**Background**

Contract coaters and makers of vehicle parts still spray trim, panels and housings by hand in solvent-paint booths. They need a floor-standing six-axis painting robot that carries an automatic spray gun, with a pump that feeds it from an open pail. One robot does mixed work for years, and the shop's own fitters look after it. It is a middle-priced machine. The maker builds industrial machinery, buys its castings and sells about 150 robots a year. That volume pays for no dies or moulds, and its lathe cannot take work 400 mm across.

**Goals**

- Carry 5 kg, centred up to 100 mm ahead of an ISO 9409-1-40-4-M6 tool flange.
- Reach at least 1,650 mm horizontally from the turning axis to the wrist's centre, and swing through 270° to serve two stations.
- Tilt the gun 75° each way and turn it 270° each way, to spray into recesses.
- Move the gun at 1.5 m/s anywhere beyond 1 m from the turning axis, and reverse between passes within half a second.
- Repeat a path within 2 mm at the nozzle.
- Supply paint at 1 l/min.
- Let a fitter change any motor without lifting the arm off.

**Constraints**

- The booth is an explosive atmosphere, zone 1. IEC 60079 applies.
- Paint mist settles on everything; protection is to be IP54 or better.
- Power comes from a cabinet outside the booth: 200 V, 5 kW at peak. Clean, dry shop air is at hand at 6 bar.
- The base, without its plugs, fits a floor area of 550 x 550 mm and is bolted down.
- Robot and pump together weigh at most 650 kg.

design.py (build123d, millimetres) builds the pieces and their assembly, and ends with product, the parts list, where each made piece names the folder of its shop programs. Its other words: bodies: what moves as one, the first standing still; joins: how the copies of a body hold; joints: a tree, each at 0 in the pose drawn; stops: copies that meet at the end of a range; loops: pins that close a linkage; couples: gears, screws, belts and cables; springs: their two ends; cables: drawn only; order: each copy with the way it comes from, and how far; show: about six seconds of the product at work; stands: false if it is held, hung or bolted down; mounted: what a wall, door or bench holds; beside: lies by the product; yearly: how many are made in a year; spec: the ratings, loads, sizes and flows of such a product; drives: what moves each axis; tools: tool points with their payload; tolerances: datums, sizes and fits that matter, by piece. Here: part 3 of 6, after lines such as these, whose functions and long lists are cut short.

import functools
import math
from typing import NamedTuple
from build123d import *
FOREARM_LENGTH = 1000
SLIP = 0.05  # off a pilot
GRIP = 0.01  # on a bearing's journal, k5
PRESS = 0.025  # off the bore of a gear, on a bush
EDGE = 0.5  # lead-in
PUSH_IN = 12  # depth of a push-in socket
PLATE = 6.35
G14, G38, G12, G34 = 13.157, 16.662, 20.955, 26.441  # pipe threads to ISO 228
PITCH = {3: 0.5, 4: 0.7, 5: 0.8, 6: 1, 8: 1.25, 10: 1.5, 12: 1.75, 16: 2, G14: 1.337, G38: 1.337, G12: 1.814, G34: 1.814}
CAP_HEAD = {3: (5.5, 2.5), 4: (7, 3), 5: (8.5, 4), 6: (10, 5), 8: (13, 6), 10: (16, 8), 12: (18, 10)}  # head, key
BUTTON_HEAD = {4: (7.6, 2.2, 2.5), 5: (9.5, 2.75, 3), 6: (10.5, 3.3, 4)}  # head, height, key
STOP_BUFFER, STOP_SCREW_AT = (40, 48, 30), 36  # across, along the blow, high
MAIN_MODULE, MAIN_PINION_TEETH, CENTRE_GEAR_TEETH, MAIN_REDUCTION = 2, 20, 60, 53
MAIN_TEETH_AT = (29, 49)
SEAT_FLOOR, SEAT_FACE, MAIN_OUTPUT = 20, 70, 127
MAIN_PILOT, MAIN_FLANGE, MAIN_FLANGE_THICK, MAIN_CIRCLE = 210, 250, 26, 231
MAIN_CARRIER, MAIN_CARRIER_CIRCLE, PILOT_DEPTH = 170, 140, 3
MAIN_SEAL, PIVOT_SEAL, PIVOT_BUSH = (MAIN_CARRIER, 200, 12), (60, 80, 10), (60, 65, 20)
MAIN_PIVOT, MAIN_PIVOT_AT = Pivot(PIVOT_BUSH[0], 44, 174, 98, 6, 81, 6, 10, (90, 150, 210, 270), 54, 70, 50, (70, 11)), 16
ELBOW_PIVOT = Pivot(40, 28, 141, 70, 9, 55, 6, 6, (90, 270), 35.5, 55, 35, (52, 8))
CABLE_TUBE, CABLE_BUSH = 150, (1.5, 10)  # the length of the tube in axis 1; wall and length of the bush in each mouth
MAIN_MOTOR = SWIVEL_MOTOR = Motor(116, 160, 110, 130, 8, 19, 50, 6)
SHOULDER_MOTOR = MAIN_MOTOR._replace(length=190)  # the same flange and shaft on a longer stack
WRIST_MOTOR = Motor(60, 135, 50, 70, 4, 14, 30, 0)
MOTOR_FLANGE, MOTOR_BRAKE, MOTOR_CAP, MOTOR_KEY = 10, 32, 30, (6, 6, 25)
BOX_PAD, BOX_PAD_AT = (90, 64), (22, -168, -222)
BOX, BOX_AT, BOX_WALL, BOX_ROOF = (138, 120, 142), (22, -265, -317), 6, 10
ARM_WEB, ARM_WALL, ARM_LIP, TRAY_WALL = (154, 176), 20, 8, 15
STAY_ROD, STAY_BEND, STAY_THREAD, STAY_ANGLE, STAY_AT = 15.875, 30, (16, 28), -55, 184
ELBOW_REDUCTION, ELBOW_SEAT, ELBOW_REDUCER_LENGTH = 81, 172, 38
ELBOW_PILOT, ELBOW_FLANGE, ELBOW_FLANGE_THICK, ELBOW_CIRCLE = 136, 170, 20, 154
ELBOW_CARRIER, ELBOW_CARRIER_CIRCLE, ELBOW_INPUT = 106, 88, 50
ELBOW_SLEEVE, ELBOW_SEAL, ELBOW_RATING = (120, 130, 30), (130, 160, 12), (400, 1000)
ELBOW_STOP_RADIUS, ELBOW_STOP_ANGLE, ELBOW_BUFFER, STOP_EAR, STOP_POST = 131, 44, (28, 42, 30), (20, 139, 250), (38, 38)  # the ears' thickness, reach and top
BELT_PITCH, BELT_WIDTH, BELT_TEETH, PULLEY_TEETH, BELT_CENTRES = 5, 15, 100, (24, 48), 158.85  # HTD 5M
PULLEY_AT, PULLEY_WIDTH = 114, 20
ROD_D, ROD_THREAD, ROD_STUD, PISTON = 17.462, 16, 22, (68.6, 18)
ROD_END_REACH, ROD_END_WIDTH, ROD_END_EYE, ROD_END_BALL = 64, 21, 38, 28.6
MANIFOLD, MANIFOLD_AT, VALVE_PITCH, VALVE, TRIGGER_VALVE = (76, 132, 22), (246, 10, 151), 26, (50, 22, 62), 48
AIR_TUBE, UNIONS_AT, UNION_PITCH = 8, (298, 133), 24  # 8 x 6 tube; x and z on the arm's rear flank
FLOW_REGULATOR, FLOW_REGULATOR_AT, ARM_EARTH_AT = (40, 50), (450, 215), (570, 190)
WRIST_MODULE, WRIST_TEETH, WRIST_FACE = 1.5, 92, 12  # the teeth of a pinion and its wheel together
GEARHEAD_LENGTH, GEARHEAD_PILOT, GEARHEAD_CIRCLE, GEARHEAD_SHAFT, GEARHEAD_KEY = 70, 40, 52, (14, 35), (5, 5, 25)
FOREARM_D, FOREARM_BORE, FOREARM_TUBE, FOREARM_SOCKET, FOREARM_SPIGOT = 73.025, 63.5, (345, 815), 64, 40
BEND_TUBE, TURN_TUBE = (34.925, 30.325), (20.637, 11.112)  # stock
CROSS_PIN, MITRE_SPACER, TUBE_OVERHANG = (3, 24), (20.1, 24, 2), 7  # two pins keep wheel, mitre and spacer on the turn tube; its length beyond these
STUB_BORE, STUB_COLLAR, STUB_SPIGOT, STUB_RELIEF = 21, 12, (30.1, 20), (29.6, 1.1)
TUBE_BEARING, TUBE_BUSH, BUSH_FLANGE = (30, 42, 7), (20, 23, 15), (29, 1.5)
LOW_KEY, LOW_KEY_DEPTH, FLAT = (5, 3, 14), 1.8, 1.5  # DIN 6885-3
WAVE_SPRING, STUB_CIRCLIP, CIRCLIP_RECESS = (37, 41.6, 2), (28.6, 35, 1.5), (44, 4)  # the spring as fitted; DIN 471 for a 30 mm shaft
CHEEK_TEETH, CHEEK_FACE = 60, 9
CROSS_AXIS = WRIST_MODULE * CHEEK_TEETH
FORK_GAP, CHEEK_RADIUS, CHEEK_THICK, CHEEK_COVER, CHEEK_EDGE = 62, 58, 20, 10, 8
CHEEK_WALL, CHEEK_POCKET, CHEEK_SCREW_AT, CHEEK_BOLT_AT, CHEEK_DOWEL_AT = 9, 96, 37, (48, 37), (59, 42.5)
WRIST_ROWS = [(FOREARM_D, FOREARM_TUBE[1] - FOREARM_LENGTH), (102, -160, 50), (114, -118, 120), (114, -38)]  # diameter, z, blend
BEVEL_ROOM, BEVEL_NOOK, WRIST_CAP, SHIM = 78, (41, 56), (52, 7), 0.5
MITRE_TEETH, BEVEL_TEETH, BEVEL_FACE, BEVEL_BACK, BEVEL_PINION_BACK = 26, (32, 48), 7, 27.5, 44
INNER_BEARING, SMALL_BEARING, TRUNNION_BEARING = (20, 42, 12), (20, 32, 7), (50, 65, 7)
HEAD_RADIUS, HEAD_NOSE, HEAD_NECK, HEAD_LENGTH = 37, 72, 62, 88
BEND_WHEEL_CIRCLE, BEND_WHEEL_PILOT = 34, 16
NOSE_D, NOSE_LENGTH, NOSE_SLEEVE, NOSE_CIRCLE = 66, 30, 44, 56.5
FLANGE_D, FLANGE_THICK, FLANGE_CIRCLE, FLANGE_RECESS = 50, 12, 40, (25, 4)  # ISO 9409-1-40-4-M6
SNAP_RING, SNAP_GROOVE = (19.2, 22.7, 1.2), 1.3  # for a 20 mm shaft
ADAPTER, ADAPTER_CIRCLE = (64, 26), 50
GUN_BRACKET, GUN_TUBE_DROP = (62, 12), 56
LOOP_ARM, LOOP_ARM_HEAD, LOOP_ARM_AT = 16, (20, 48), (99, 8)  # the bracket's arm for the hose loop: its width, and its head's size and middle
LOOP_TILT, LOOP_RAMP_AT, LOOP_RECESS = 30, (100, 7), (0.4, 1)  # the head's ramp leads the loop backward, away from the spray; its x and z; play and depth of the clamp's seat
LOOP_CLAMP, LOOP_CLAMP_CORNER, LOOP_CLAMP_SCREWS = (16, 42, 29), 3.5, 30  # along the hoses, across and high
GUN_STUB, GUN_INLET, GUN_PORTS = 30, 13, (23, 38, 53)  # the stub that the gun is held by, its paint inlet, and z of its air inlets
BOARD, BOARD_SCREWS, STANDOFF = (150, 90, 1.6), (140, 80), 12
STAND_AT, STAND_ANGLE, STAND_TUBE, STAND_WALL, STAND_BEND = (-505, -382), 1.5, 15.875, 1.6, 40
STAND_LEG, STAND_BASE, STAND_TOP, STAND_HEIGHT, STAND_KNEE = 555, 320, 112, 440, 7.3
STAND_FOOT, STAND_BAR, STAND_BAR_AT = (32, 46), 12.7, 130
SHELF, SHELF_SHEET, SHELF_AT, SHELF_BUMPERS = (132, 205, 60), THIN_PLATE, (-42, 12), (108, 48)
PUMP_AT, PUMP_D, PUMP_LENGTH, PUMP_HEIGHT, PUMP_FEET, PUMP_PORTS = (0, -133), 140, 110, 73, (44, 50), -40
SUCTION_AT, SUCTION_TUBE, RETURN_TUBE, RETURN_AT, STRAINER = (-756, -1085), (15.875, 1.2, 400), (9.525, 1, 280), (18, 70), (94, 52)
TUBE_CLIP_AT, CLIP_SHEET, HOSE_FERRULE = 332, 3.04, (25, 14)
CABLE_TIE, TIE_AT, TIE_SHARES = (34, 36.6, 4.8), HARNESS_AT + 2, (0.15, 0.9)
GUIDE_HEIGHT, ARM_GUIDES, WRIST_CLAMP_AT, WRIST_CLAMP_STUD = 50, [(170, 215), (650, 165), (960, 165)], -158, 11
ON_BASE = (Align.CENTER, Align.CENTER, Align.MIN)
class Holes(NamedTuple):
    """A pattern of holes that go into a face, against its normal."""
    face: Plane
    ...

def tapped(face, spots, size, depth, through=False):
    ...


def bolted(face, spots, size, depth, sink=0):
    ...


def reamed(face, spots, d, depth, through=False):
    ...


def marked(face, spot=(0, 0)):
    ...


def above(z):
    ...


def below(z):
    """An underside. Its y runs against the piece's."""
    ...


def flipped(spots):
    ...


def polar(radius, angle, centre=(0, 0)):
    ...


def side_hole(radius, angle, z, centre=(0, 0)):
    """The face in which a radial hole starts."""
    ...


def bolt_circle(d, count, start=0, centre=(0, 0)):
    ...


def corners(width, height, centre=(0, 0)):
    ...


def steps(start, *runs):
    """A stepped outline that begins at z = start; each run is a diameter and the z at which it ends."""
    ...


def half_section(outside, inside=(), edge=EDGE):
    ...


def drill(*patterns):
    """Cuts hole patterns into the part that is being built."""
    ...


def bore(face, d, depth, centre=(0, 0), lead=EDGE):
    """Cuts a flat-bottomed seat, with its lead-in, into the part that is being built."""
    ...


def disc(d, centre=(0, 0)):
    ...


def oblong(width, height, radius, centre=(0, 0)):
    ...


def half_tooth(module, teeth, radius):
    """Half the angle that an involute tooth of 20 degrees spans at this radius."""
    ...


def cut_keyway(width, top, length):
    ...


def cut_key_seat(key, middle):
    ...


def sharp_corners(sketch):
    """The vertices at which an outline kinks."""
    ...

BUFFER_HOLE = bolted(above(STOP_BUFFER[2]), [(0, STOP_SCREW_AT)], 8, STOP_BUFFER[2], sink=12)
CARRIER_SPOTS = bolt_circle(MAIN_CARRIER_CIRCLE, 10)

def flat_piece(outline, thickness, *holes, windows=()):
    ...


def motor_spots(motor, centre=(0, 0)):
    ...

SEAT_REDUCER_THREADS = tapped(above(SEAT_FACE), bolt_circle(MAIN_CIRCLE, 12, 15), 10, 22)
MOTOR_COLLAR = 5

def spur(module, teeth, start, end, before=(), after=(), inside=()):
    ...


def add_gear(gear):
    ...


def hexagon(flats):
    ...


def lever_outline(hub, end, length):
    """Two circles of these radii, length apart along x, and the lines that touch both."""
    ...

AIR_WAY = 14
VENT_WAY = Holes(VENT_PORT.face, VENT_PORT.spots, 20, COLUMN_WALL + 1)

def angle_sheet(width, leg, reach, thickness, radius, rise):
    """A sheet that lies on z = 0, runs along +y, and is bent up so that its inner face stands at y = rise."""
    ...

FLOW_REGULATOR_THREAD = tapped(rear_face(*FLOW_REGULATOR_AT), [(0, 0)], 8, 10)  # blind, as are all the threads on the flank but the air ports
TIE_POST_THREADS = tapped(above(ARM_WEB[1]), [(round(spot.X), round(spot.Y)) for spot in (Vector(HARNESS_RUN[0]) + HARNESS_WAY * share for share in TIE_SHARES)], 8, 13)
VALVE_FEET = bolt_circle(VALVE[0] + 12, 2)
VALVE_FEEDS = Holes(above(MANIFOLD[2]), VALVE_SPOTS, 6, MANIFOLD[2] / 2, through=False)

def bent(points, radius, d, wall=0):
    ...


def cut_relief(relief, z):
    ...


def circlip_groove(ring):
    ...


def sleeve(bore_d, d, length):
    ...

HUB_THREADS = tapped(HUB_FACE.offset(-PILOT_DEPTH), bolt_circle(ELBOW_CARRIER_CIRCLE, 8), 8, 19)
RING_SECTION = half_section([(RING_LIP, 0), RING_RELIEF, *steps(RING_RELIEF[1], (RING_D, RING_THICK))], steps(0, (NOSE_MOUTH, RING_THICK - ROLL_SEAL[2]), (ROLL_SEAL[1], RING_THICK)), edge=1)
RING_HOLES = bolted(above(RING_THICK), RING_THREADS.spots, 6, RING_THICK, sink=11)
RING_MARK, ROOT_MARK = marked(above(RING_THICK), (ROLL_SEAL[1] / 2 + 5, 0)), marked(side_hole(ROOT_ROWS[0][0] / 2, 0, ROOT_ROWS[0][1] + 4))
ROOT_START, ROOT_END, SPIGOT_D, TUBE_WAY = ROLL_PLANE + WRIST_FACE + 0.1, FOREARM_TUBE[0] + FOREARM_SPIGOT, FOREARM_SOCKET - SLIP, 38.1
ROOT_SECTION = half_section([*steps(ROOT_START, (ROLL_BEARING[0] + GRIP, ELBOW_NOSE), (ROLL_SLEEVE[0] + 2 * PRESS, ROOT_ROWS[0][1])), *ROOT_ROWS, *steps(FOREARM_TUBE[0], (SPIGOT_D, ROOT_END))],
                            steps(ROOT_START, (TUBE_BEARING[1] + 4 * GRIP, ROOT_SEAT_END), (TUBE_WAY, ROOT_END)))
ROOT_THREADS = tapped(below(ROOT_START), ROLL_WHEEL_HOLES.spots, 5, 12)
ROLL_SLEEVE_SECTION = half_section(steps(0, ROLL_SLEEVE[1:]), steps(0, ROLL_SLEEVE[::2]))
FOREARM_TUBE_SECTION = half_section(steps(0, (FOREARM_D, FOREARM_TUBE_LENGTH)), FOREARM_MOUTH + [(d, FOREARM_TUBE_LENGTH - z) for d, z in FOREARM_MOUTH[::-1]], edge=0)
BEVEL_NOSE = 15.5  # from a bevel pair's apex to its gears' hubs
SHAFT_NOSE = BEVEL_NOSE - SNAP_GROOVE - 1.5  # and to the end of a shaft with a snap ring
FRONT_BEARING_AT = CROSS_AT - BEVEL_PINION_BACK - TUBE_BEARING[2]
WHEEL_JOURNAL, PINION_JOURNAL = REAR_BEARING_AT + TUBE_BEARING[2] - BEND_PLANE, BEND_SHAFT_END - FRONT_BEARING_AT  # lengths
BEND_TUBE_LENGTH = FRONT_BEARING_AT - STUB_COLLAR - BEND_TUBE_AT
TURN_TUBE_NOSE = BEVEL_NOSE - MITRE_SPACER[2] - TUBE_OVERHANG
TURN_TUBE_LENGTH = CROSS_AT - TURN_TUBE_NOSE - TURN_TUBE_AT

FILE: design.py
CROSS_PIN_HOLES = reamed(Plane((0, TUBE_BUSH[0] / 2, TURN_TUBE_LENGTH / 2), x_dir=(0, 0, 1), z_dir=(0, 1, 0)).offset(GRIP),
                         bolt_circle(TURN_TUBE_LENGTH - 2 * TUBE_OVERHANG + CROSS_PIN[0], 2, 180), CROSS_PIN[0], (TUBE_BUSH[0] + CROSS_PIN[1]) / 2, True)
STUB_GROOVE_AT = CIRCLIP_RECESS[1] - circlip_groove(STUB_CIRCLIP)[1]
BEND_KEY_SEAT = (TUBE_BEARING[0] / 2 - LOW_KEY_DEPTH, 0, CIRCLIP_RECESS[1] + 1.5 + LOW_KEY[2] / 2)
TURN_KEY_SEAT = (TUBE_BUSH[0] / 2 - LOW_KEY_DEPTH, 0, TUBE_OVERHANG + WRIST_FACE - EDGE - LOW_KEY[2] / 2)
BEND_TUBE_FLAT, MITRE_FLAT = 15, BEVEL_BACK - TURN_TUBE_NOSE  # lengths


def cut_drive_flat(d, start, length):
    with Locations((d / 2 - FLAT, 0, start)):
        Box(d, d, length, align=(Align.MIN, Align.CENTER, Align.MIN), mode=Mode.SUBTRACT)


def make_bearing_ring():
    with BuildPart() as ring:
        revolve(RING_SECTION, Axis.Z)
        drill(RING_HOLES, RING_MARK)
    return ring.part


def make_forearm_root():
    with BuildPart() as root:
        revolve(ROOT_SECTION, Axis.Z)
        drill(ROOT_THREADS, ROOT_MARK)
    return root.part


def make_roll_seal_sleeve():
    with BuildPart() as ring:
        revolve(ROLL_SLEEVE_SECTION, Axis.Z)
    return ring.part


def make_forearm_tube():
    with BuildPart() as tube:
        revolve(FOREARM_TUBE_SECTION, Axis.Z)
    return tube.part


def make_bend_tube():
    return sleeve(*BEND_TUBE[::-1], BEND_TUBE_LENGTH)


def stub_section(journal):
    """An end of the bend tube: journal, collar, and a spigot that is welded in."""
    end = journal + STUB_COLLAR + STUB_SPIGOT[1]
    return half_section(steps(0, (TUBE_BEARING[0] + GRIP, journal), (BEND_TUBE[0], journal + STUB_COLLAR), (STUB_SPIGOT[0], end)), steps(0, TUBE_BUSH[1:], (STUB_BORE, end)))


def make_wheel_stub():
    with BuildPart() as stub:
        revolve(stub_section(WHEEL_JOURNAL), Axis.Z)
        cut_relief(STUB_RELIEF, WHEEL_JOURNAL - STUB_RELIEF[1])
        cut_relief(circlip_groove(STUB_CIRCLIP), STUB_GROOVE_AT)
        cut_key_seat(LOW_KEY, BEND_KEY_SEAT)
    return stub.part


def make_pinion_stub():
    with BuildPart() as stub:
        revolve(stub_section(PINION_JOURNAL), Axis.Z)
        cut_relief(STUB_RELIEF, PINION_JOURNAL - STUB_RELIEF[1])
        cut_drive_flat(TUBE_BEARING[0], 0, BEND_TUBE_FLAT)
    return stub.part


def make_turn_tube():
    with BuildPart() as tube:
        add(sleeve(TURN_TUBE[1], TUBE_BUSH[0] + GRIP, TURN_TUBE_LENGTH))
        cut_key_seat(LOW_KEY, TURN_KEY_SEAT)
        cut_drive_flat(TUBE_BUSH[0], TURN_TUBE_LENGTH - MITRE_FLAT, MITRE_FLAT)
        drill(CROSS_PIN_HOLES)
    return tube.part


# ======================================================================== Wrist
def both_sides(x, y):
    return [(x, y), (x, -y)]


FORK_SIDES = [Plane((0, 0, 0), x_dir=(0, 0, -1), z_dir=(side, 0, 0)) for side in (1, -1)]  # x runs back along the forearm
CROSS_CENTRE = (CROSS_AXIS, 0)
WRIST_BACK, WRIST_FRONT, WRIST_SEAT_AT = WRIST_ROWS[0][1] - FOREARM_SPIGOT, WRIST_ROWS[-1][1], FRONT_BEARING_AT - FOREARM_LENGTH
WRIST_SECTION = half_section([*steps(WRIST_BACK, (SPIGOT_D, WRIST_ROWS[0][1])), *WRIST_ROWS],
                             steps(WRIST_BACK, (TUBE_WAY, WRIST_SEAT_AT), (TUBE_BEARING[1], -CROSS_AXIS - BEVEL_NOOK[0]), (WRIST_CAP[0], WRIST_FRONT)))
WRIST_CLAMP_THREAD = Holes(FORK_SIDES[0].offset(WRIST_ROWS[-1][0] / 2), [(-WRIST_CLAMP_AT, 0)], 8, 22, "tap", False, (16, 9))
WRIST_GREASE = tapped(side_hole(WRIST_ROWS[-1][0] / 2, 270, -CROSS_AXIS), [(0, 0)], G14, (WRIST_ROWS[-1][0] - BEVEL_ROOM) / 2 + 1, True)
CHEEK_REAR_SPOTS, CHEEK_FRONT_SPOTS = both_sides(CROSS_AXIS + CHEEK_SCREW_AT, CHEEK_SCREW_AT), both_sides(-CHEEK_SCREW_AT, CHEEK_SCREW_AT)
CHEEK_BOLT_HOLES = bolted(above(CHEEK_THICK), both_sides(*CHEEK_BOLT_AT), 6, CHEEK_THICK, sink=7)
CHEEK_HOLES = [CHEEK_BOLT_HOLES, bolted(above(CHEEK_THICK), CHEEK_REAR_SPOTS, 4, CHEEK_THICK), tapped(above(CHEEK_THICK), CHEEK_FRONT_SPOTS, 4, 9), reamed(above(CHEEK_THICK), both_sides(*CHEEK_DOWEL_AT), 4, CHEEK_THICK, True)]
COVER_REAR_HOLES, COVER_FRONT_HOLES = (bolted(above(CHEEK_COVER), spots, 4, CHEEK_COVER, sink=5.5) for spots in (CHEEK_REAR_SPOTS, CHEEK_FRONT_SPOTS))
COVER_BORES = [((0, 0), CHEEK_COVER), (CROSS_CENTRE, SMALL_BEARING[2] + 1)]
COVER_DOWELS = reamed(below(0), both_sides(*CHEEK_DOWEL_AT), 4, 5.5)
CHEEK_OUTSIDE = FORK_GAP / 2 + CHEEK_THICK
TRUNNION_END, CHEEK_TEETH_AT = BEVEL_BACK + INNER_BEARING[2], CHEEK_OUTSIDE - 1 - CHEEK_FACE
JOURNAL, JOURNAL_SHOULDER, CAP_HOLE = SMALL_BEARING[0] + GRIP, SMALL_BEARING[0] + 4, SMALL_BEARING[1] - 4
CHEEK_GEAR = spur(WRIST_MODULE, CHEEK_TEETH, CHEEK_TEETH_AT, CHEEK_TEETH_AT + CHEEK_FACE, steps(SHAFT_NOSE, (JOURNAL, TRUNNION_END), (JOURNAL_SHOULDER, CHEEK_TEETH_AT)),
                  [(JOURNAL_SHOULDER, CHEEK_OUTSIDE), (JOURNAL, CHEEK_OUTSIDE + SMALL_BEARING[2])])
TRUNNION_GEAR = spur(WRIST_MODULE, CHEEK_TEETH, CHEEK_TEETH_AT, CHEEK_TEETH_AT + CHEEK_FACE, steps(TRUNNION_END - PILOT_DEPTH, (BEND_WHEEL_PILOT - SLIP, TRUNNION_END), (TRUNNION_BEARING[0] - 2, CHEEK_TEETH_AT)))
TRUNNION_GEAR_HOLES = bolted(above(TRUNNION_GEAR.end), bolt_circle(BEND_WHEEL_CIRCLE, 6, 30), 5, TRUNNION_GEAR.end - TRUNNION_END, sink=6)
TRUNNION_THREADS = tapped(FORK_SIDES[0].offset(TRUNNION_END), TRUNNION_GEAR_HOLES.spots, 5, 9)
HEAD_HALF, HEAD_REACH = FORK_GAP / 2 - 1, 8  # HEAD_REACH: how far the cross bore passes the centre
HEAD_BORE, TRUNNION_COLLAR = HEAD_LENGTH - HEAD_REACH + 2, TRUNNION_BEARING[0] + 4
HEAD_THREADS = tapped(above(HEAD_LENGTH), bolt_circle(NOSE_CIRCLE, 4, 45), 3, 10)
NOSE_END = HEAD_LENGTH + NOSE_LENGTH
NOSE_SECTION = half_section(steps(BEVEL_BACK, (NOSE_SLEEVE - SLIP, HEAD_LENGTH), (NOSE_D, NOSE_END)),
                            steps(BEVEL_BACK, (SMALL_BEARING[1], BEVEL_BACK + SMALL_BEARING[2]), (CAP_HOLE, NOSE_END - SMALL_BEARING[2]), (SMALL_BEARING[1], NOSE_END)))
NOSE_HOLES = bolted(above(NOSE_END), HEAD_THREADS.spots, 3, NOSE_LENGTH, sink=8)
FLANGE_AT = NOSE_END + 1 + FLANGE_THICK
FLANGE_SECTION = half_section(steps(SHAFT_NOSE, (JOURNAL, NOSE_END), (JOURNAL_SHOULDER, NOSE_END + 1), (FLANGE_D, FLANGE_AT)), steps(SHAFT_NOSE, (0, FLANGE_AT - FLANGE_RECESS[1]), (FLANGE_RECESS[0], FLANGE_AT)))
FLANGE_THREADS = tapped(above(FLANGE_AT), bolt_circle(FLANGE_CIRCLE, 4, 45), 6, FLANGE_THICK, True)
FLANGE_DOWEL = reamed(above(FLANGE_AT), [(0, FLANGE_CIRCLE / 2)], 6, 8)
CHEEK_MARK, HEAD_MARK = marked(side_hole(CHEEK_RADIUS, 180, 5)), marked(side_hole(HEAD_NOSE / 2, 0, HEAD_NECK + 4))
NOSE_MARK, FLANGE_MARK = marked(side_hole(NOSE_D / 2, 0, NOSE_END - 4)), marked(side_hole(FLANGE_D / 2, 0, NOSE_END + 5))
ADAPTER_SECTION = half_section(steps(-PILOT_DEPTH, (FLANGE_RECESS[0] - SLIP, 0), ADAPTER))
ADAPTER_HOLES = bolted(above(ADAPTER[1]), FLANGE_THREADS.spots, 6, ADAPTER[1], sink=11)
ADAPTER_THREADS = tapped(above(ADAPTER[1]), bolt_circle(ADAPTER_CIRCLE, 4)[:3], 5, 11)
ADAPTER_DOWEL = reamed(below(0), flipped(FLANGE_DOWEL.spots), 6, 8.5)
GUN_BRACKET_HOLES = bolted(above(GUN_BRACKET[1]), ADAPTER_THREADS.spots, 5, GUN_BRACKET[1], sink=5)
GUN_SCREW_THREADS = [tapped(side_hole(GUN_BRACKET[0] / 2, angle, GUN_BRACKET[1] / 2), [(0, 0)], 6, (GUN_BRACKET[0] - GUN_STUB) / 2 + 1, True) for angle in (45, 135)]
GUN_INLET_WAY = Holes(above(GUN_BRACKET[1]), [(0, -GUN_TUBE_DROP)], GUN_INLET, GUN_BRACKET[1])  # it clocks the gun
GUN_EARTH_THREAD = tapped(below(0), [(0, ADAPTER[0] / 2 + 9)], 5, GUN_BRACKET[1], True)
LOOP_RAMP = Plane((LOOP_RAMP_AT[0], LOOP_ARM_AT[1], LOOP_RAMP_AT[1]), x_dir=Vector(1, 0, 0).rotate(Axis.Y, LOOP_TILT), z_dir=Vector(0, 0, 1).rotate(Axis.Y, LOOP_TILT))
LOOP_CLAMP_HOLES = bolted(above(LOOP_CLAMP[2]), both_sides(0, LOOP_CLAMP_SCREWS / 2), 4, LOOP_CLAMP[2])
LOOP_CLAMP_THREADS = tapped(LOOP_RAMP.offset(-LOOP_RECESS[1]), LOOP_CLAMP_HOLES.spots, 4, 9, True)


def cheek_outline(grow=0):
    with BuildSketch() as outline, Locations((CROSS_AXIS / 2, 0)):
        SlotCenterToCenter(CROSS_AXIS, 2 * (CHEEK_RADIUS + grow))
    return outline.sketch


def bevel_nook():
    return oblong(BEVEL_NOOK[0], BEVEL_NOOK[1], 10, (CROSS_AXIS + BEVEL_NOOK[0] / 2, 0))


def wrist_side_holes(side):
    face = side.offset(FORK_GAP / 2)
    return [tapped(face, CHEEK_BOLT_HOLES.spots, 6, 14), tapped(face, CHEEK_REAR_SPOTS, 4, 12), reamed(face, COVER_DOWELS.spots, 4, 7)]


def make_wrist_body():
    with BuildPart() as body:
        revolve(WRIST_SECTION, Axis.Z)
        for outline in (disc(BEVEL_ROOM, CROSS_CENTRE), bevel_nook()):
            extrude(FORK_SIDES[0] * outline, FORK_GAP, both=True, mode=Mode.SUBTRACT)
        for side in FORK_SIDES:
            extrude(side.offset(FORK_GAP / 2) * cheek_outline(EDGE), FORK_GAP, mode=Mode.SUBTRACT)
            drill(*wrist_side_holes(side))
        drill(WRIST_CLAMP_THREAD, WRIST_GREASE)
    return body.part


def make_cheek():
    with BuildPart() as cheek:
        extrude(cheek_outline(), CHEEK_THICK)
        for centre in ((0, 0), CROSS_CENTRE):
            bore(above(CHEEK_THICK), CHEEK_POCKET, CHEEK_THICK - CHEEK_WALL, centre, lead=0)
        bore(above(CHEEK_WALL), INNER_BEARING[1], CHEEK_WALL, CROSS_CENTRE)
        bore(below(0), *TRUNNION_BEARING[1:])
        bore(below(0), TRUNNION_BEARING[1] - 4, CHEEK_WALL, lead=0)
        drill(*CHEEK_HOLES, CHEEK_MARK)
    return cheek.part


def make_cheek_cover():
    with BuildPart() as cover:
        extrude(cheek_outline(), CHEEK_COVER)
        fillet(cover.edges().group_by(Axis.Z)[-1], CHEEK_EDGE)
        for centre, depth in COVER_BORES:
            bore(below(0), *SMALL_BEARING[1:], centre)
            bore(below(0), CAP_HOLE, depth, centre, lead=0)
        drill(COVER_REAR_HOLES, COVER_FRONT_HOLES, COVER_DOWELS)
    return cover.part


def cut_bevel_seat():
    """The flat that drives a bevel gear, and the groove of the snap ring that keeps it on."""
    cut_drive_flat(SMALL_BEARING[0], SHAFT_NOSE, BEVEL_BACK - SHAFT_NOSE)
    cut_relief((SNAP_RING[0], SNAP_GROOVE), BEVEL_NOSE - SNAP_GROOVE)


def make_cheek_gear():
    with BuildPart() as gear:
        add_gear(CHEEK_GEAR)
        cut_bevel_seat()
    return gear.part


def make_trunnion_gear():
    with BuildPart() as gear:
        add_gear(TRUNNION_GEAR)
        drill(TRUNNION_GEAR_HOLES)
    return gear.part


def head_outline():
    with BuildSketch() as outline:
        Circle(HEAD_RADIUS)
        Rectangle(HEAD_NECK, 2 * HEAD_RADIUS, align=(Align.MAX, Align.CENTER))
    return outline.sketch


def make_wrist_head():
    with BuildPart() as head:
        extrude(FORK_SIDES[0] * head_outline(), HEAD_HALF, both=True)
        extrude(above(HEAD_NECK) * disc(HEAD_NOSE), HEAD_LENGTH - HEAD_NECK)
        extrude(FORK_SIDES[0] * disc(TRUNNION_COLLAR), FORK_GAP / 2, both=True)
        extrude(FORK_SIDES[0] * disc(TRUNNION_BEARING[0] + GRIP), TRUNNION_END, both=True)
        chamfer([head.edges().sort_by(Axis.X)[k] for k in (0, -1)], EDGE)
        bore(FORK_SIDES[1].offset(TRUNNION_END), INNER_BEARING[1], TRUNNION_END + HEAD_REACH)
        bore(TRUNNION_THREADS.face, BEND_WHEEL_PILOT, PILOT_DEPTH + 1)
        bore(above(HEAD_LENGTH), NOSE_SLEEVE, HEAD_BORE)
        drill(TRUNNION_THREADS, HEAD_THREADS, HEAD_MARK)
    return head.part


def make_wrist_nose():
    with BuildPart() as nose:
        revolve(NOSE_SECTION, Axis.Z)
        drill(NOSE_HOLES, NOSE_MARK)
    return nose.part


def make_tool_flange():
    with BuildPart() as flange:
        revolve(FLANGE_SECTION, Axis.Z)
        cut_bevel_seat()
        drill(FLANGE_THREADS, FLANGE_DOWEL, FLANGE_MARK)
    return flange.part

def make_gun_adapter():
    with BuildPart() as adapter:
        revolve(ADAPTER_SECTION, Axis.Z)
        drill(ADAPTER_HOLES, ADAPTER_THREADS, ADAPTER_DOWEL)
    return adapter.part


def gun_bracket_outline():
    with BuildSketch() as outline:
        add(lever_outline(GUN_BRACKET[0] / 2, 10, GUN_TUBE_DROP).rotate(Axis.Z, -90))
        with Locations(LOOP_ARM_AT):
            Rectangle(LOOP_ARM_AT[0], LOOP_ARM, align=(Align.MAX, Align.CENTER))
            RectangleRounded(*LOOP_ARM_HEAD, 3)
        fillet(sharp_corners(outline.sketch_local), 10)
    return outline.sketch


def loop_recess_outline():
    return oblong(*(size + LOOP_RECESS[0] for size in LOOP_CLAMP[:2]), LOOP_CLAMP_CORNER)


def make_gun_bracket():
    with BuildPart() as bracket:
        add(flat_piece(gun_bracket_outline(), GUN_BRACKET[1], GUN_BRACKET_HOLES, GUN_INLET_WAY, GUN_EARTH_THREAD, *GUN_SCREW_THREADS, windows=[disc(GUN_STUB)]))
        split(bisect_by=LOOP_RAMP, keep=Keep.BOTTOM)
        extrude(LOOP_RAMP * loop_recess_outline(), -LOOP_RECESS[1], mode=Mode.SUBTRACT)
        drill(LOOP_CLAMP_THREADS)
    return bracket.part


# ======================================================================== Pump stand and suction set
STAND_SIDE = [(STAND_BASE / 2, -STAND_LEG, STAND_FOOT[0] / 2 + 0.3), (STAND_BASE / 2, 0, STAND_KNEE), (STAND_TOP / 2, 0, STAND_HEIGHT)]
STAND_PATH = STAND_SIDE + [(-x, y, z) for x, y, z in STAND_SIDE[::-1]]
STAND_SPLAY = math.atan((STAND_BASE - STAND_TOP) / 2 / (STAND_HEIGHT - STAND_KNEE))
STAND_BAR_HALF = STAND_BASE / 2 - (STAND_BAR_AT - STAND_KNEE) * math.tan(STAND_SPLAY) - STAND_TUBE / 2 / math.cos(STAND_SPLAY)
SHELF_PUMP_HOLES = bolted(above(SHELF_SHEET), corners(*PUMP_FEET, (0, -PUMP_AT[1] - 10)), 6, SHELF_SHEET)
SHELF_INLET = Holes(above(SHELF_SHEET), [(0, -PUMP_AT[1] - PUMP_PORTS)], 26, SHELF_SHEET)
SHELF_BOND_THREAD = tapped(below(0), [(SHELF[0] / 2 - 20, -40)], 5, SHELF_SHEET, True)
SHELF_BUMPER_HOLES = Holes(Plane((0, SHELF[1], SHELF_BUMPERS[1]), x_dir=(1, 0, 0), z_dir=(0, 1, 0)), bolt_circle(SHELF_BUMPERS[0], 2), 8, SHELF_SHEET)


def make_pump_stand():
    return bent(STAND_PATH, STAND_BEND, STAND_TUBE, STAND_WALL)


def make_stand_bar():
    with BuildPart() as bar:
        extrude(Plane.YZ * disc(STAND_BAR), STAND_BASE / 2, both=True)
        for side in (1, -1):
            split(bisect_by=Plane((side * STAND_BAR_HALF, 0, 0), z_dir=(side * math.cos(STAND_SPLAY), 0, math.sin(STAND_SPLAY))), keep=Keep.BOTTOM)
    return bar.part


def make_pump_shelf():
    with BuildPart() as shelf:
        add(angle_sheet(*SHELF, SHELF_SHEET, SHELF_SHEET, SHELF[1] - SHELF_SHEET))
        drill(SHELF_PUMP_HOLES, SHELF_INLET, SHELF_BUMPER_HOLES, SHELF_BOND_THREAD)
    return shelf.part


def make_suction_tube():
    d, wall, length = SUCTION_TUBE
    return sleeve(d - 2 * wall, d, length)


def make_return_tube():
    d, wall, length = RETURN_TUBE
    return sleeve(d - 2 * wall, d, length)


def make_tube_clip():
    return flat_piece(oblong(58, 26, 8, (16, 0)), CLIP_SHEET, windows=[disc(SUCTION_TUBE[0] + 0.2), disc(RETURN_TUBE[0] + 0.2, (RETURN_AT[0], 0))])


# ======================================================================== Bought parts
@functools.cache
def make_cap_screw(size, length):
    head, key = CAP_HEAD[size]
    with BuildPart() as screw:
        revolve(half_section(steps(-length, (size, 0), (head, size)), edge=0), Axis.Z)
        extrude(above(size) * hexagon(key), -0.55 * size, mode=Mode.SUBTRACT)
    return screw.part


@functools.cache
def make_button_screw(size, length):
    head, height, key = BUTTON_HEAD[size]
    with BuildPart() as screw:
        revolve(half_section([*steps(-length, (size, 0), (head, 0.15 * height)), (0.85 * head, 0.6 * height), (1.3 * key, height)], edge=0), Axis.Z)
        extrude(above(height) * hexagon(key), -0.6 * height, mode=Mode.SUBTRACT)
    return screw.part


@functools.cache
def make_set_screw(size, length):
    with BuildPart() as screw:
        revolve(half_section([(0.65 * size, -length), (size, 0.2 * size - length), (size, 0)], edge=0), Axis.Z)
        extrude(hexagon(size / 2), -size / 2, mode=Mode.SUBTRACT)
    return screw.part


def make_washer(size):
    return sleeve(*size)


def make_snap_ring(size):
    with BuildPart() as ring:  # a circlip's lugs are left out
        add(sleeve(*size))
        cut_keyway(4, *size[1:])
    return ring.part


def make_mitre_spacer():
    return sleeve(*MITRE_SPACER)


def make_shim(shaft):
    return sleeve(shaft + 0.1, shaft + 6, SHIM)


def make_wave_spring():
    bore_d, d, height = WAVE_SPRING
    with BuildPart() as spring:
        with BuildSketch(Plane.XZ):
            with BuildLine():
                arcs = [ThreePointArc((-d / 2, z), (0, z + height - 0.1), (d / 2, z)) for z in (-0.25, 0.25)]
                for end in (0, 1):
                    Line(arcs[0] @ end, arcs[1] @ end)
            make_face()
        extrude(amount=d, both=True)
        add(Pos(0, 0, -1) * sleeve(bore_d, d - 0.1, height + 2), mode=Mode.INTERSECT)
    return spring.part


def make_ring_nut(pivot):
    d, height = pivot.nut
    with BuildPart() as nut:
        revolve(half_section([(d, 0), (d, height - 2.5), (d - 8, height)], steps(0, (pivot.thread, height))), Axis.Z)
        with PolarLocations(d / 2, 4):
            Box(5, 6, height, align=ON_BASE, mode=Mode.SUBTRACT)
    return nut.part


def make_cable_bush(pivot):
    wall, length = CABLE_BUSH
    return round_part(steps(-length, (pivot.bore + 2 * PRESS, 0), (pivot.bore + 2 * wall, wall)), steps(-length, (pivot.bore - 2 * wall, wall)), 0.6)


def make_grease_nipple():
    with BuildPart() as nipple:
        add_stud(G14, 8, 14, 4)
        revolve(half_section([(5, 4), (5, 7), (6.5, 8.5), (4, 11)], edge=0), Axis.Z)
        add_pipe((0, 0, -8), (0, 0, 9), 2.5, Mode.SUBTRACT)
    return nipple.part


def make_grease_plug():
    return make_set_screw(G14, 8)


def make_stop_buffer():
    with BuildPart() as block:
        Box(*STOP_BUFFER, align=(Align.CENTER, Align.MIN, Align.MIN))
        drill(BUFFER_HOLE)
    return block.part


def make_elbow_buffer():
    return sleeve(*ELBOW_BUFFER)


def make_elbow_seal_sleeve():
    return round_part(steps(0, ELBOW_SLEEVE[1:]), steps(0, ELBOW_SLEEVE[::2]), 1)


def make_thin_nut():
    return flat_piece(hexagon(24), 8, windows=[disc(STAY_THREAD[0])])


def round_part(outside, inside=(), edge=EDGE):
    with BuildPart() as part:
        revolve(half_section(outside, inside, edge), Axis.Z)
    return part.part


@functools.cache
def make_dowel(d, length):
    return round_part(steps(0, (d, length)))


@functools.cache
def make_key(width, height, length):
    with BuildPart() as key:
        with BuildSketch(Plane.YZ):
            SlotOverall(length, width, rotation=90)
        extrude(amount=height)
    return key.part


@functools.cache
def make_ring(size, outer, rollers=False):
    # The balls or crossed rollers are a ridge on the inner ring, the seals are left out, and the outer ring carries the N6 fit of its seat
    bore_d, d, width = size
    pitch, row = (bore_d + d) / 2, min(d - bore_d, 2.5 * width) / 4
    land = 1 if rollers else 0.6 * row
    with BuildSketch(Plane.XZ) as track, Locations((pitch / 2, width / 2)):
        Rectangle(row / 2 + SLIP * outer, row / 2 + SLIP * outer, rotation=45) if rollers else Circle((row + SLIP * outer) / 2)
    with BuildPart() as ring:
        revolve(half_section(steps(0, (d + GRIP if outer else pitch - land, width)), steps(0, (pitch + land if outer else bore_d, width))), Axis.Z)
        revolve(track.sketch, Axis.Z, mode=Mode.SUBTRACT if outer else Mode.ADD)
    return ring.part


def make_seal(shaft, d, width):
    room = (d - shaft) / 2
    shape = [(0.25, 0), (1, 0), (1, 1), (0.75, 1), (0.75, 0.28), (0.35, 0.28), (0.35, 0.95), (0.22, 0.95), (-0.02, 0.72), (0.2, 0.28)]
    with BuildPart() as seal:
        with BuildSketch(Plane.XZ):
            Polygon(*((shaft / 2 + a * room, b * width) for a, b in shape), align=None)
        revolve(axis=Axis.Z)
    return seal.part


def make_pivot_bush():
    shaft, d, length = PIVOT_BUSH
    return round_part(steps(0, (d + 4 * PRESS, length)), steps(0, (shaft + 0.15, length)))


def make_tube_bush():
    return round_part(steps(-BUSH_FLANGE[1], (BUSH_FLANGE[0], 0), (TUBE_BUSH[1] + PRESS, TUBE_BUSH[2] - BUSH_FLANGE[1])), steps(-BUSH_FLANGE[1], (TUBE_BUSH[0] + 0.08, TUBE_BUSH[2] - BUSH_FLANGE[1])), 0.3)


# ---- Servo motors: the shaft points along +z from the flange's face
def motor_outline(motor, relieved=False):
    with BuildSketch() as outline:
        Rectangle(motor.side, motor.side)
        if relieved:  # room for the screw heads and a driver
            with Locations(*corners(motor.side, motor.side)):
                room = motor.side - motor.circle / math.sqrt(2) + CAP_HEAD[motor.screw][0] + 3
                RectangleRounded(room, room, motor.screw, mode=Mode.SUBTRACT)
        else:
            chamfer(outline.vertices(), motor.side - (motor.circle / 2 + motor.screw) * math.sqrt(2))
    return outline.sketch


def motor_holes(motor):
    return bolted(below(-MOTOR_FLANGE), motor_spots(motor), motor.screw, MOTOR_FLANGE)


def motor_stations(motor):
    """Where the stator's room begins, and where housing and brake end."""
    return -MOTOR_FLANGE - 2, MOTOR_CAP + MOTOR_BRAKE - motor.length, MOTOR_CAP - motor.length


def motor_key_seat(motor):
    return motor.shaft / 2 - 3.5, 0, motor.shaft_length - 17


def motor_sockets(motor):
    """The mouths of the keyed sockets for power and brake, and for the resolver."""
    if motor is WRIST_MOTOR:
        return [Plane((0, y, -motor.length - 8), z_dir=(0, 0, -1)) for y in (11, -11)]
    if motor is SHOULDER_MOTOR:
        return [Plane((motor.side / 2 + 6, y, motor_stations(motor)[1] - 9), z_dir=(1, 0, 0)) for y in (11, -11)]
    return [Plane((motor.side / 2 - 2, y, MOTOR_CAP / 2 - motor.length), z_dir=(1, 0, 0)) for y in (11, -11)]


@functools.cache
def make_motor_housing(motor):
    front, back, _ = motor_stations(motor)
    with BuildPart() as housing:
        extrude(motor_outline(motor), -MOTOR_FLANGE)
        extrude(motor_outline(motor, True), back)
        extrude(disc(motor.pilot - SLIP), PILOT_DEPTH)
        bore(below(back), round(0.78 * motor.side), front - back, lead=0)
        bore(above(PILOT_DEPTH), motor.shaft + 6 + SLIP, PILOT_DEPTH - front, lead=0)
        drill(motor_holes(motor))
    return housing.part


@functools.cache
def make_motor_stator(motor):
    front, back, _ = motor_stations(motor)
    d = round(0.78 * motor.side)
    return round_part(steps(back, (d - 6, back + 9), (d, front - 9), (d - 6, front)), steps(back, (motor.side / 2, front)), 1)


@functools.cache
def make_motor_rotor(motor):
    front, back, end = motor_stations(motor)
    neck, collar = motor.shaft + 6, MOTOR_COLLAR if motor.side == MAIN_MOTOR.side else PILOT_DEPTH
    with BuildPart() as rotor:  # resolver rotor, brake disc, magnets, shaft
        revolve(half_section(steps(end - 18, (neck + 4, end - 6), (neck, end + 10), (0.6 * motor.side, end + 16), (neck, back + 9), (motor.side / 2 - 1, front - 9), (neck, collar), (motor.shaft, motor.shaft_length))), Axis.Z)
        if motor.key:
            cut_key_seat(MOTOR_KEY, motor_key_seat(motor))
    return rotor.part


@functools.cache
def make_motor_brake(motor):
    _, back, end = motor_stations(motor)
    with BuildPart() as brake:
        extrude(above(back) * motor_outline(motor, True), -MOTOR_BRAKE)
        for socket in motor_sockets(motor):
            if socket.origin.Z > end:
                extrude(socket * disc(16), -14)
        revolve(half_section(steps(end, (motor.shaft + 6 + SLIP, end + 9.9), (0.6 * motor.side + 2, end + 16.1), (motor.shaft + 6 + SLIP, back)), edge=0), Axis.Z, mode=Mode.SUBTRACT)
    return brake.part


@functools.cache
def make_motor_resolver(motor):
    end = motor_stations(motor)[2]
    with BuildPart() as cap:
        revolve(half_section(steps(-motor.length, (round(0.76 * motor.side), end)), edge=2), Axis.Z)
        for socket in motor_sockets(motor):
            if socket.origin.Z < end:
                extrude(socket * disc(16), -14)
        bore(above(end), motor.shaft + 11, 20, lead=0)
    return cap.part


GEARHEAD_KEY_SEAT = (GEARHEAD_SHAFT[0] / 2 - 3, 0, GEARHEAD_SHAFT[1] - 2 - GEARHEAD_KEY[2] / 2)
GEARHEAD_THREADS = [tapped(above(0), bolt_circle(GEARHEAD_CIRCLE, 4, 45), 5, 11), tapped(below(-GEARHEAD_LENGTH), motor_spots(WRIST_MOTOR), WRIST_MOTOR.screw, 12)]
COUPLING_D, COUPLING_SLIT = 36, 1  # the clamping hub on the motor's shaft
COUPLING_SPLIT = Plane((11, 0, 12 - GEARHEAD_LENGTH), x_dir=(1, 0, 0), z_dir=(0, 1, 0))
COUPLING_SCREW_HOLE = bolted(COUPLING_SPLIT.offset(COUPLING_D / 2), [(0, 0)], 4, COUPLING_D / 2, sink=12)
COUPLING_SCREW_THREAD = tapped(COUPLING_SPLIT.offset(-COUPLING_SLIT / 2), [(0, 0)], 4, 16, True)
COUPLING_KEY_WAY = Holes(COUPLING_SPLIT.offset(WRIST_MOTOR.side / 2), [(0, 0)], 8, WRIST_MOTOR.side / 2)


def make_gearhead_case():
    with BuildPart() as case:
        extrude(above(-GEARHEAD_LENGTH) * motor_outline(WRIST_MOTOR), 24)
        revolve(half_section(steps(-GEARHEAD_LENGTH, (WRIST_MOTOR.side - 0.5, 0), (GEARHEAD_PILOT - SLIP, PILOT_DEPTH))), Axis.Z)
        revolve(half_section(steps(-GEARHEAD_LENGTH, (WRIST_MOTOR.pilot, 4 - GEARHEAD_LENGTH), (COUPLING_D + SLIP, -34), (44, -15.9), (20 + SLIP, PILOT_DEPTH)), edge=0), Axis.Z, mode=Mode.SUBTRACT)
        drill(*GEARHEAD_THREADS, COUPLING_KEY_WAY)
    return case.part


def make_gearhead_sun():
    with BuildPart() as sun:
        revolve(half_section(steps(5 - GEARHEAD_LENGTH, (COUPLING_D, -35), (10, -22))), Axis.Z)
        bore(below(5 - GEARHEAD_LENGTH), WRIST_MOTOR.shaft, WRIST_MOTOR.shaft_length - 4)
        with Locations((0, 0, -GEARHEAD_LENGTH)):
            cut_keyway(COUPLING_SLIT, COUPLING_D, WRIST_MOTOR.shaft_length)
        drill(COUPLING_SCREW_HOLE, COUPLING_SCREW_THREAD)
    return sun.part


def make_gearhead_output():
    with BuildPart() as carrier:
        revolve(half_section(steps(-33.9, (43, -16), (20, PILOT_DEPTH + 2), GEARHEAD_SHAFT)), Axis.Z)
        bore(below(-33.9), 10.2, 12, lead=0)
        cut_key_seat(GEARHEAD_KEY, GEARHEAD_KEY_SEAT)
    return carrier.part


# ---- Hollow cycloidal reducers: case, output carrier on its two angular bearings, input
MAIN_CASE_HOLES = bolted(above(SEAT_FACE + MAIN_FLANGE_THICK), SEAT_REDUCER_THREADS.spots, 10, MAIN_FLANGE_THICK)
MAIN_CARRIER_THREADS = tapped(above(MAIN_OUTPUT), CARRIER_SPOTS, 12, 24)
MAIN_INPUT, MAIN_CASE_END, MAIN_SLEEVE = MAIN_TEETH_AT[1] + 5, MAIN_OUTPUT - 6, MAIN_PIVOT.d + 14
ELBOW_CASE_HOLES = bolted(below(0), bolt_circle(ELBOW_CIRCLE, 8, 22.5), 8, ELBOW_FLANGE_THICK)
ELBOW_CARRIER_HOLES = bolted(below(0), HUB_THREADS.spots, 8, ELBOW_FLANGE_THICK + ELBOW_REDUCER_LENGTH)


def make_main_reducer_case():
    mouth = MAIN_CASE_END - MAIN_SEAL[2]
    with BuildPart() as case:
        revolve(half_section(steps(MAIN_INPUT, (MAIN_PILOT - SLIP, SEAT_FACE), (MAIN_FLANGE, SEAT_FACE + MAIN_FLANGE_THICK), (MAIN_PILOT, MAIN_CASE_END)),
                             steps(MAIN_INPUT, (MAIN_CARRIER + SLIP, SEAT_FACE - SLIP), (MAIN_CARRIER + 21, mouth - 10 + SLIP), (MAIN_CARRIER + SLIP, mouth), (MAIN_SEAL[1], MAIN_CASE_END))), Axis.Z)
        drill(MAIN_CASE_HOLES)
    return case.part


def make_main_reducer_carrier():
    with BuildPart() as carrier:
        revolve(half_section(steps(MAIN_INPUT, (MAIN_CARRIER - SLIP, SEAT_FACE), (MAIN_CARRIER + 20, MAIN_CASE_END - MAIN_SEAL[2] - 10), (MAIN_CARRIER - SLIP, MAIN_OUTPUT)),
                             steps(MAIN_INPUT, (MAIN_SLEEVE + SLIP, SEAT_FACE - SLIP), (MAIN_SLEEVE + 11, SEAT_FACE + 10 + SLIP), (MAIN_PIVOT.d + 2, MAIN_OUTPUT))), Axis.Z)
        drill(MAIN_CARRIER_THREADS)
    return carrier.part


def make_centre_gear():
    with BuildPart() as gear:
        add_gear(spur(MAIN_MODULE, CENTRE_GEAR_TEETH, *MAIN_TEETH_AT, after=[(MAIN_SLEEVE, SEAT_FACE), (MAIN_SLEEVE + 10, SEAT_FACE + 10)], inside=steps(MAIN_TEETH_AT[0], (MAIN_PIVOT.d + 2, SEAT_FACE + 10))))
    return gear.part


def make_elbow_reducer_case():
    end = ELBOW_CARRIER_HOLES.depth - 5
    with BuildPart() as case:
        revolve(half_section(steps(0, (ELBOW_FLANGE, ELBOW_FLANGE_THICK), (ELBOW_PILOT - SLIP, end)), steps(0, (ELBOW_CARRIER + SLIP, 14 - SLIP), (ELBOW_CARRIER + 15, end - 14 + SLIP), (ELBOW_CARRIER + SLIP, end))), Axis.Z)
        drill(ELBOW_CASE_HOLES)
    return case.part


def make_elbow_reducer_carrier():
    end = ELBOW_CARRIER_HOLES.depth
    with BuildPart() as carrier:
        revolve(half_section(steps(0, (ELBOW_CARRIER - SLIP, 14), (ELBOW_CARRIER + 14, end - 19), (ELBOW_CARRIER - SLIP, end)), steps(0, (ELBOW_INPUT + SLIP, 20 - SLIP), (ELBOW_INPUT + 11, 32 + SLIP), (ELBOW_PIVOT.d + 2, end))), Axis.Z)
        drill(ELBOW_CARRIER_HOLES)
    return carrier.part


ELBOW_REDUCER_AT = ELBOW_SEAT - ELBOW_FLANGE_THICK
PULLEY_HUB = 7  # it ends short of the motor's pilot
INPUT_KEY_SEAT = (ELBOW_INPUT / 2 - LOW_KEY_DEPTH, 0, PULLEY_AT - ELBOW_REDUCER_AT + PULLEY_WIDTH / 2)


def make_elbow_reducer_input():
    start = PULLEY_AT - ELBOW_REDUCER_AT
    with BuildPart() as shaft:
        revolve(half_section(steps(start, (ELBOW_INPUT, 20), (ELBOW_INPUT + 10, 32)), steps(start, (ELBOW_PIVOT.d + 2, 32))), Axis.Z)
        cut_key_seat(LOW_KEY, INPUT_KEY_SEAT)
    return shaft.part


def pulley_radius(teeth):
    """Over the teeth."""
    return teeth * BELT_PITCH / (2 * math.pi) - 0.572


def pulley_thread(shaft):
    return tapped(side_hole(shaft / 2 + 6.5, 90, PULLEY_WIDTH + PULLEY_HUB / 2), [(0, 0)], 5, 8, True)


def make_pulley(teeth, shaft, key, keyway):
    radius = pulley_radius(teeth)
    with BuildPart() as pulley:
        revolve(half_section(steps(0, (2 * radius + 5, 1.5), (2 * radius, PULLEY_WIDTH - 1.5), (2 * radius + 5, PULLEY_WIDTH), (shaft + 13, PULLEY_WIDTH + PULLEY_HUB)), steps(0, (shaft, PULLEY_WIDTH + PULLEY_HUB))), Axis.Z)
        with Locations(above(1.5)), PolarLocations(radius - 0.55, teeth):
            Cylinder(1.6, PULLEY_WIDTH - 3, align=ON_BASE, mode=Mode.SUBTRACT)
        cut_keyway(key, keyway, PULLEY_WIDTH + PULLEY_HUB)
        drill(pulley_thread(shaft))
    return pulley.part


def make_belt():
    small, large = map(pulley_radius, PULLEY_TEETH)
    return flat_piece(lever_outline(small + 1.74, large + 1.74, BELT_CENTRES), BELT_WIDTH, windows=[lever_outline(small, large, BELT_CENTRES)])  # without its teeth


def make_bevel_gear(teeth, mate, shaft, back, nose=0):
    """Straight teeth, one of them on +x. The origin is the pitch cone's apex, and the bore has a flat."""
    pitch = Vector(teeth, 0, mate) * WRIST_MODULE / 2
    outward, toe = Vector(mate, 0, -teeth).normalized(), 1 - BEVEL_FACE / pitch.length
    tip, root = pitch + outward * WRIST_MODULE, pitch - outward * 1.3 * WRIST_MODULE
    spur_teeth = teeth / outward.X  # of the spur gear that has the same tooth form
    radii = [WRIST_MODULE * (spur_teeth / 2 + height) for height in (-1.2, 0, 1.2)]
    seat, hub, front = (shaft - PRESS) / 2, shaft / 2 + 3, root.Z * toe
    with BuildPart() as gap:
        for size in (toe - 0.05, 1.05):
            flanks = [[Vector(polar(r, side * (180 / spur_teeth - half_tooth(WRIST_MODULE, spur_teeth, r)), (-radii[1], 0))) * size for r in radii] for side in (1, -1)]
            with BuildSketch(Plane(pitch * size, x_dir=outward, z_dir=pitch)):
                with BuildLine():
                    for side, other in (flanks, [row[::-1] for row in flanks[::-1]]):
                        ThreePointArc(*side)
                        Line(side[-1], other[-1])
                make_face()
        loft(ruled=True)
    with BuildPart() as gear:
        with BuildSketch(Plane.XZ):
            Polygon(*([(seat, nose), (hub, nose), (hub, front)] if nose else [(seat, front)]), *((p.X, p.Z) for p in (root * toe, tip * toe, tip, root)),
                    (hub, back - 1), (hub, back), (seat + EDGE, back), (seat, back - EDGE), align=None)
        revolve(axis=Axis.Z)
        with BuildSketch(above(nose or front)):
            Circle(shaft / 2 + 1)
            split(bisect_by=Plane.YZ.offset(shaft / 2 - FLAT))
        extrude(amount=back - EDGE - (nose or front))
        with PolarLocations(0, teeth, start_angle=180 / teeth):
            add(gap.part, mode=Mode.SUBTRACT)
    return gear.part


# ---- Electrics, air and paint
def stud(size, length):
    """The male thread of a fitting; it points to -z from the face that bears."""
    return [{"male": True, "d": size, "pitch": PITCH[size], "from": [0, 0, 0], "to": [0, 0, -length]}]


def add_pipe(start, end, d, mode=Mode.ADD):
    with Locations(Plane(start, z_dir=Vector(end) - Vector(start))):
        Cylinder(d / 2, math.dist(start, end), align=ON_BASE, mode=mode)


def add_stud(size, length, flats, height):
    extrude(disc(size), -length)
    extrude(hexagon(flats), height)


def add_push_in(mouth):
    """A socket that grips an air or paint tube, with its release collar."""
    extrude(mouth.offset(-2) * disc(AIR_TUBE + 4.8), -PUSH_IN - 2)
    extrude(mouth * disc(AIR_TUBE + 3), -2)
    bore(mouth, AIR_TUBE + 0.2, PUSH_IN, lead=0)


def make_rod_end():
    with BuildPart() as eye:
        extrude(Plane.XZ * disc(ROD_END_EYE), 7.5, both=True)
        revolve(half_section([(14, 12), (22, 30), (22, ROD_END_REACH)]), Axis.Z)
        Sphere(ROD_END_BALL / 2 + SLIP / 2, rotation=(90, 0, 0), mode=Mode.SUBTRACT)
        drill(ROD_END_THREAD)
    return eye.part


def make_rod_end_ball():
    with BuildPart() as ball:
        Sphere(ROD_END_BALL / 2, rotation=(90, 0, 0))
        Box(ROD_END_EYE, ROD_END_WIDTH, ROD_END_EYE, mode=Mode.INTERSECT)
        extrude(Plane.XZ * disc(ROD_THREAD), ROD_END_WIDTH, both=True, mode=Mode.SUBTRACT)
    return ball.part


ROD_END_THREAD = tapped(above(ROD_END_REACH), [(0, 0)], ROD_THREAD, 26)
VALVE_HOLES = bolted(above(4), VALVE_FEET, 4, 4)
STANDOFF_THREAD = tapped(above(STANDOFF), [(0, 0)], 3, 7)
SOCKET_TAIL, UNION_NOSE, UNION_STUD, SWITCH_LENGTH, FLOW_SWITCH_AT = 18, 20, 16, 36, (7, 0, 10)
LOCK_WASHER, LUG_THICK, LUG_MOUTH = (5.3, 10, 0.6), 1, (0, -11, 10)
COCK_OUTLET, COCK_STUD, ELBOW_RISE, FERRULE_END = (-70, 0, 50), 22, 14, 66
UNION_MOUTHS, COCK_MOUTH, BOX_ELBOW_MOUTH = (above(UNION_NOSE), below(-UNION_STUD - 4)), below(-COCK_STUD - 5), below(-16)
MANIFOLD_INLET = Plane((24, 0, ELBOW_RISE), z_dir=(1, 0, 0))


def socket_holes(shell):
    return bolted(above(3), corners(shell.screws, shell.screws), shell.screw, 3)


def make_socket(shell):
    with BuildPart() as socket:
        extrude(oblong(shell.flange, shell.flange, 4), 3)
        revolve(half_section(steps(-SOCKET_TAIL, (shell.cutout - 1, 0), (shell.thread, 22))), Axis.Z)
        bore(above(22), shell.cutout - 4, 15)
        with Locations((shell.cutout / 2 - 3, 0, 7)):
            Box(3, 3, 15, align=ON_BASE)  # key
        drill(socket_holes(shell))
    return socket.part


def make_earth_lock_washer():
    return sleeve(*LOCK_WASHER)


def make_earth_lug():
    with BuildPart() as lug:
        extrude(lever_outline(LOCK_WASHER[1] / 2, 3, -LUG_MOUTH[1]).rotate(Axis.Z, -90), LUG_THICK, dir=(0, 0, 1))
        extrude(disc(5, LUG_MOUTH[:2]), LUG_MOUTH[2])
        bore(above(LUG_THICK), LOCK_WASHER[0], LUG_THICK, lead=0)
    return lug.part


def make_union(size):
    with BuildPart() as union:
        add_stud(size, UNION_STUD, round(size + 5), 8)
        for mouth in UNION_MOUTHS:
            add_push_in(mouth)
        add_pipe((0, 0, -UNION_STUD), (0, 0, UNION_NOSE), AIR_TUBE - 2, Mode.SUBTRACT)
        if size == G12:  # the bleed that flushes the plinth
            add_pipe((0, 0, 0), (size / 2, 0, -UNION_STUD), 2, Mode.SUBTRACT)
    return union.part


def add_elbow(size, reach):
    add_stud(size, 9, round(size + 4), ELBOW_RISE + 9)
    add_pipe((0, 0, ELBOW_RISE), (reach, 0, ELBOW_RISE), 12)


def cut_elbow_way(reach):
    add_pipe((0, 0, ELBOW_RISE), (reach, 0, ELBOW_RISE), AIR_TUBE - 2, Mode.SUBTRACT)
    add_pipe((0, 0, -9), (0, 0, ELBOW_RISE + 4), AIR_TUBE - 1, Mode.SUBTRACT)


def make_box_elbow():
    with BuildPart() as elbow:
        add_elbow(G38, FERRULE_END)
        add_pipe((FERRULE_END - 40, 0, ELBOW_RISE), (FERRULE_END, 0, ELBOW_RISE), 16)  # the hose's crimped ferrule
        add_push_in(BOX_ELBOW_MOUTH)
        cut_elbow_way(FERRULE_END)
    return elbow.part


def make_manifold_elbow():
    with BuildPart() as elbow:
        add_elbow(G14, PUSH_IN)
        add_push_in(MANIFOLD_INLET)
        cut_elbow_way(MANIFOLD_INLET.origin.X)
    return elbow.part


def make_hose_grommet():
    box = BOX_PAD_AT[1] - BOX_AT[1] - BOX[1] / 2
    return round_part(steps(-10, (AIR_WAY + 0.8, PLATE), (AIR_WAY + 4, box), (AIR_WAY + 0.8, box + 8)), steps(-10, (8, box + 8)))


def make_pressure_switch():
    with BuildPart() as switch:
        add_stud(G14, 9, 24, 12)
        extrude(disc(22), SWITCH_LENGTH)
        bore(below(-9), 5, 18)  # the reference port, open to the booth
        bore(side_hole(11, 0, 20), 5, 10, lead=0)  # the high port, open to the purged room
    return switch.part


def make_standoff():
    with BuildPart() as standoff:
        add_stud(3, 6, 5.5, STANDOFF)
        drill(STANDOFF_THREAD)
    return standoff.part


def make_relief_valve():
    with BuildPart() as valve:
        add_stud(G34, 16, 32, 10)
        revolve(half_section(steps(10, (46, 34), (30, 44), (38, 54)), edge=3), Axis.Z)
        add_pipe((0, 0, 41), (-28, 0, 41), 22)
        add_pipe((0, 0, -16), (0, 0, 51), VENT_WAY.d, Mode.SUBTRACT)
        add_pipe((0, 0, 41), (-28, 0, 41), 18, Mode.SUBTRACT)
        extrude(Pos(FLOW_SWITCH_AT) * disc(8), 16)
    return valve.part


def make_air_cock():
    (x, _, z), rise = COCK_OUTLET, 28
    with BuildPart() as cock:
        add_stud(G38, COCK_STUD, 21, rise + 12)
        add_push_in(COCK_MOUTH)
        add_pipe((0, 0, rise), (x - 10, 0, rise), 16)
        add_pipe((-16, 0, rise), (x + 12, 0, rise), 36)
        add_pipe((x, 0, rise), COCK_OUTLET, 15)
        add_pipe((x / 2, 0, rise), (x / 2, 0, rise + 44), 14)
        extrude(above(rise + 40) * oblong(16, 56, 7, (x / 2, 0)), 8)
        for start, end, d in (((0, 0, -COCK_STUD), (0, 0, rise + 4), 7), ((0, 0, rise), (x - 4, 0, rise), 6), ((x, 0, rise - 4), (x, 0, z), 7)):
            add_pipe(start, end, d, Mode.SUBTRACT)
    return cock.part


def valve_outlet(height):
    return Plane((VALVE[0] / 2 - 1, 0, height + 10), z_dir=(1, 0, 0))


@functools.cache
def make_valve(height):
    outlet = valve_outlet(height)
    with BuildPart() as valve:
        extrude(oblong(VALVE[0] + 22, VALVE[1], 3), 4)
        extrude(oblong(*VALVE[:2], 3), height)
        extrude(oblong(20, 14, 3), outlet.origin.Z + 8)
        add_push_in(outlet)
        add_pipe((0, 0, 0), (0, 0, outlet.origin.Z + 4), VALVE_FEEDS.d, Mode.SUBTRACT)
        drill(VALVE_HOLES, Holes(outlet, [(0, 0)], VALVE_FEEDS.d - 0.5, outlet.origin.X))
    return valve.part


PAINT_INLET, PAINT_OUTLET, PILOT_INLET = (side_hole(FLOW_REGULATOR[0] / 2 + 11, angle, z) for angle, z in ((180, 11), (0, 11), (180, 40)))
FLANK_STUD = 8


def make_flow_regulator():
    d, height = FLOW_REGULATOR
    with BuildPart() as regulator:
        revolve(half_section(steps(-FLANK_STUD, (FLOW_REGULATOR_THREAD.d, 0), (d, 20), (d - 6, height))), Axis.Z)
        for port in (PAINT_INLET, PAINT_OUTLET, PILOT_INLET):
            add_push_in(port)
    return regulator.part


def make_cable_tie():
    return sleeve(*CABLE_TIE)  # without its head


TIE_LOOP = Plane((-CABLE_TIE[2] / 2, 0, TIE_AT - ARM_WEB[1]), z_dir=(1, 0, 0))


def make_tie_post():
    with BuildPart() as post:
        add_stud(TIE_POST_THREADS.d, 11, 13, TIE_LOOP.origin.Z - CABLE_TIE[0] / 2 + 4)
        add(TIE_LOOP * make_cable_tie(), mode=Mode.SUBTRACT)
    return post.part
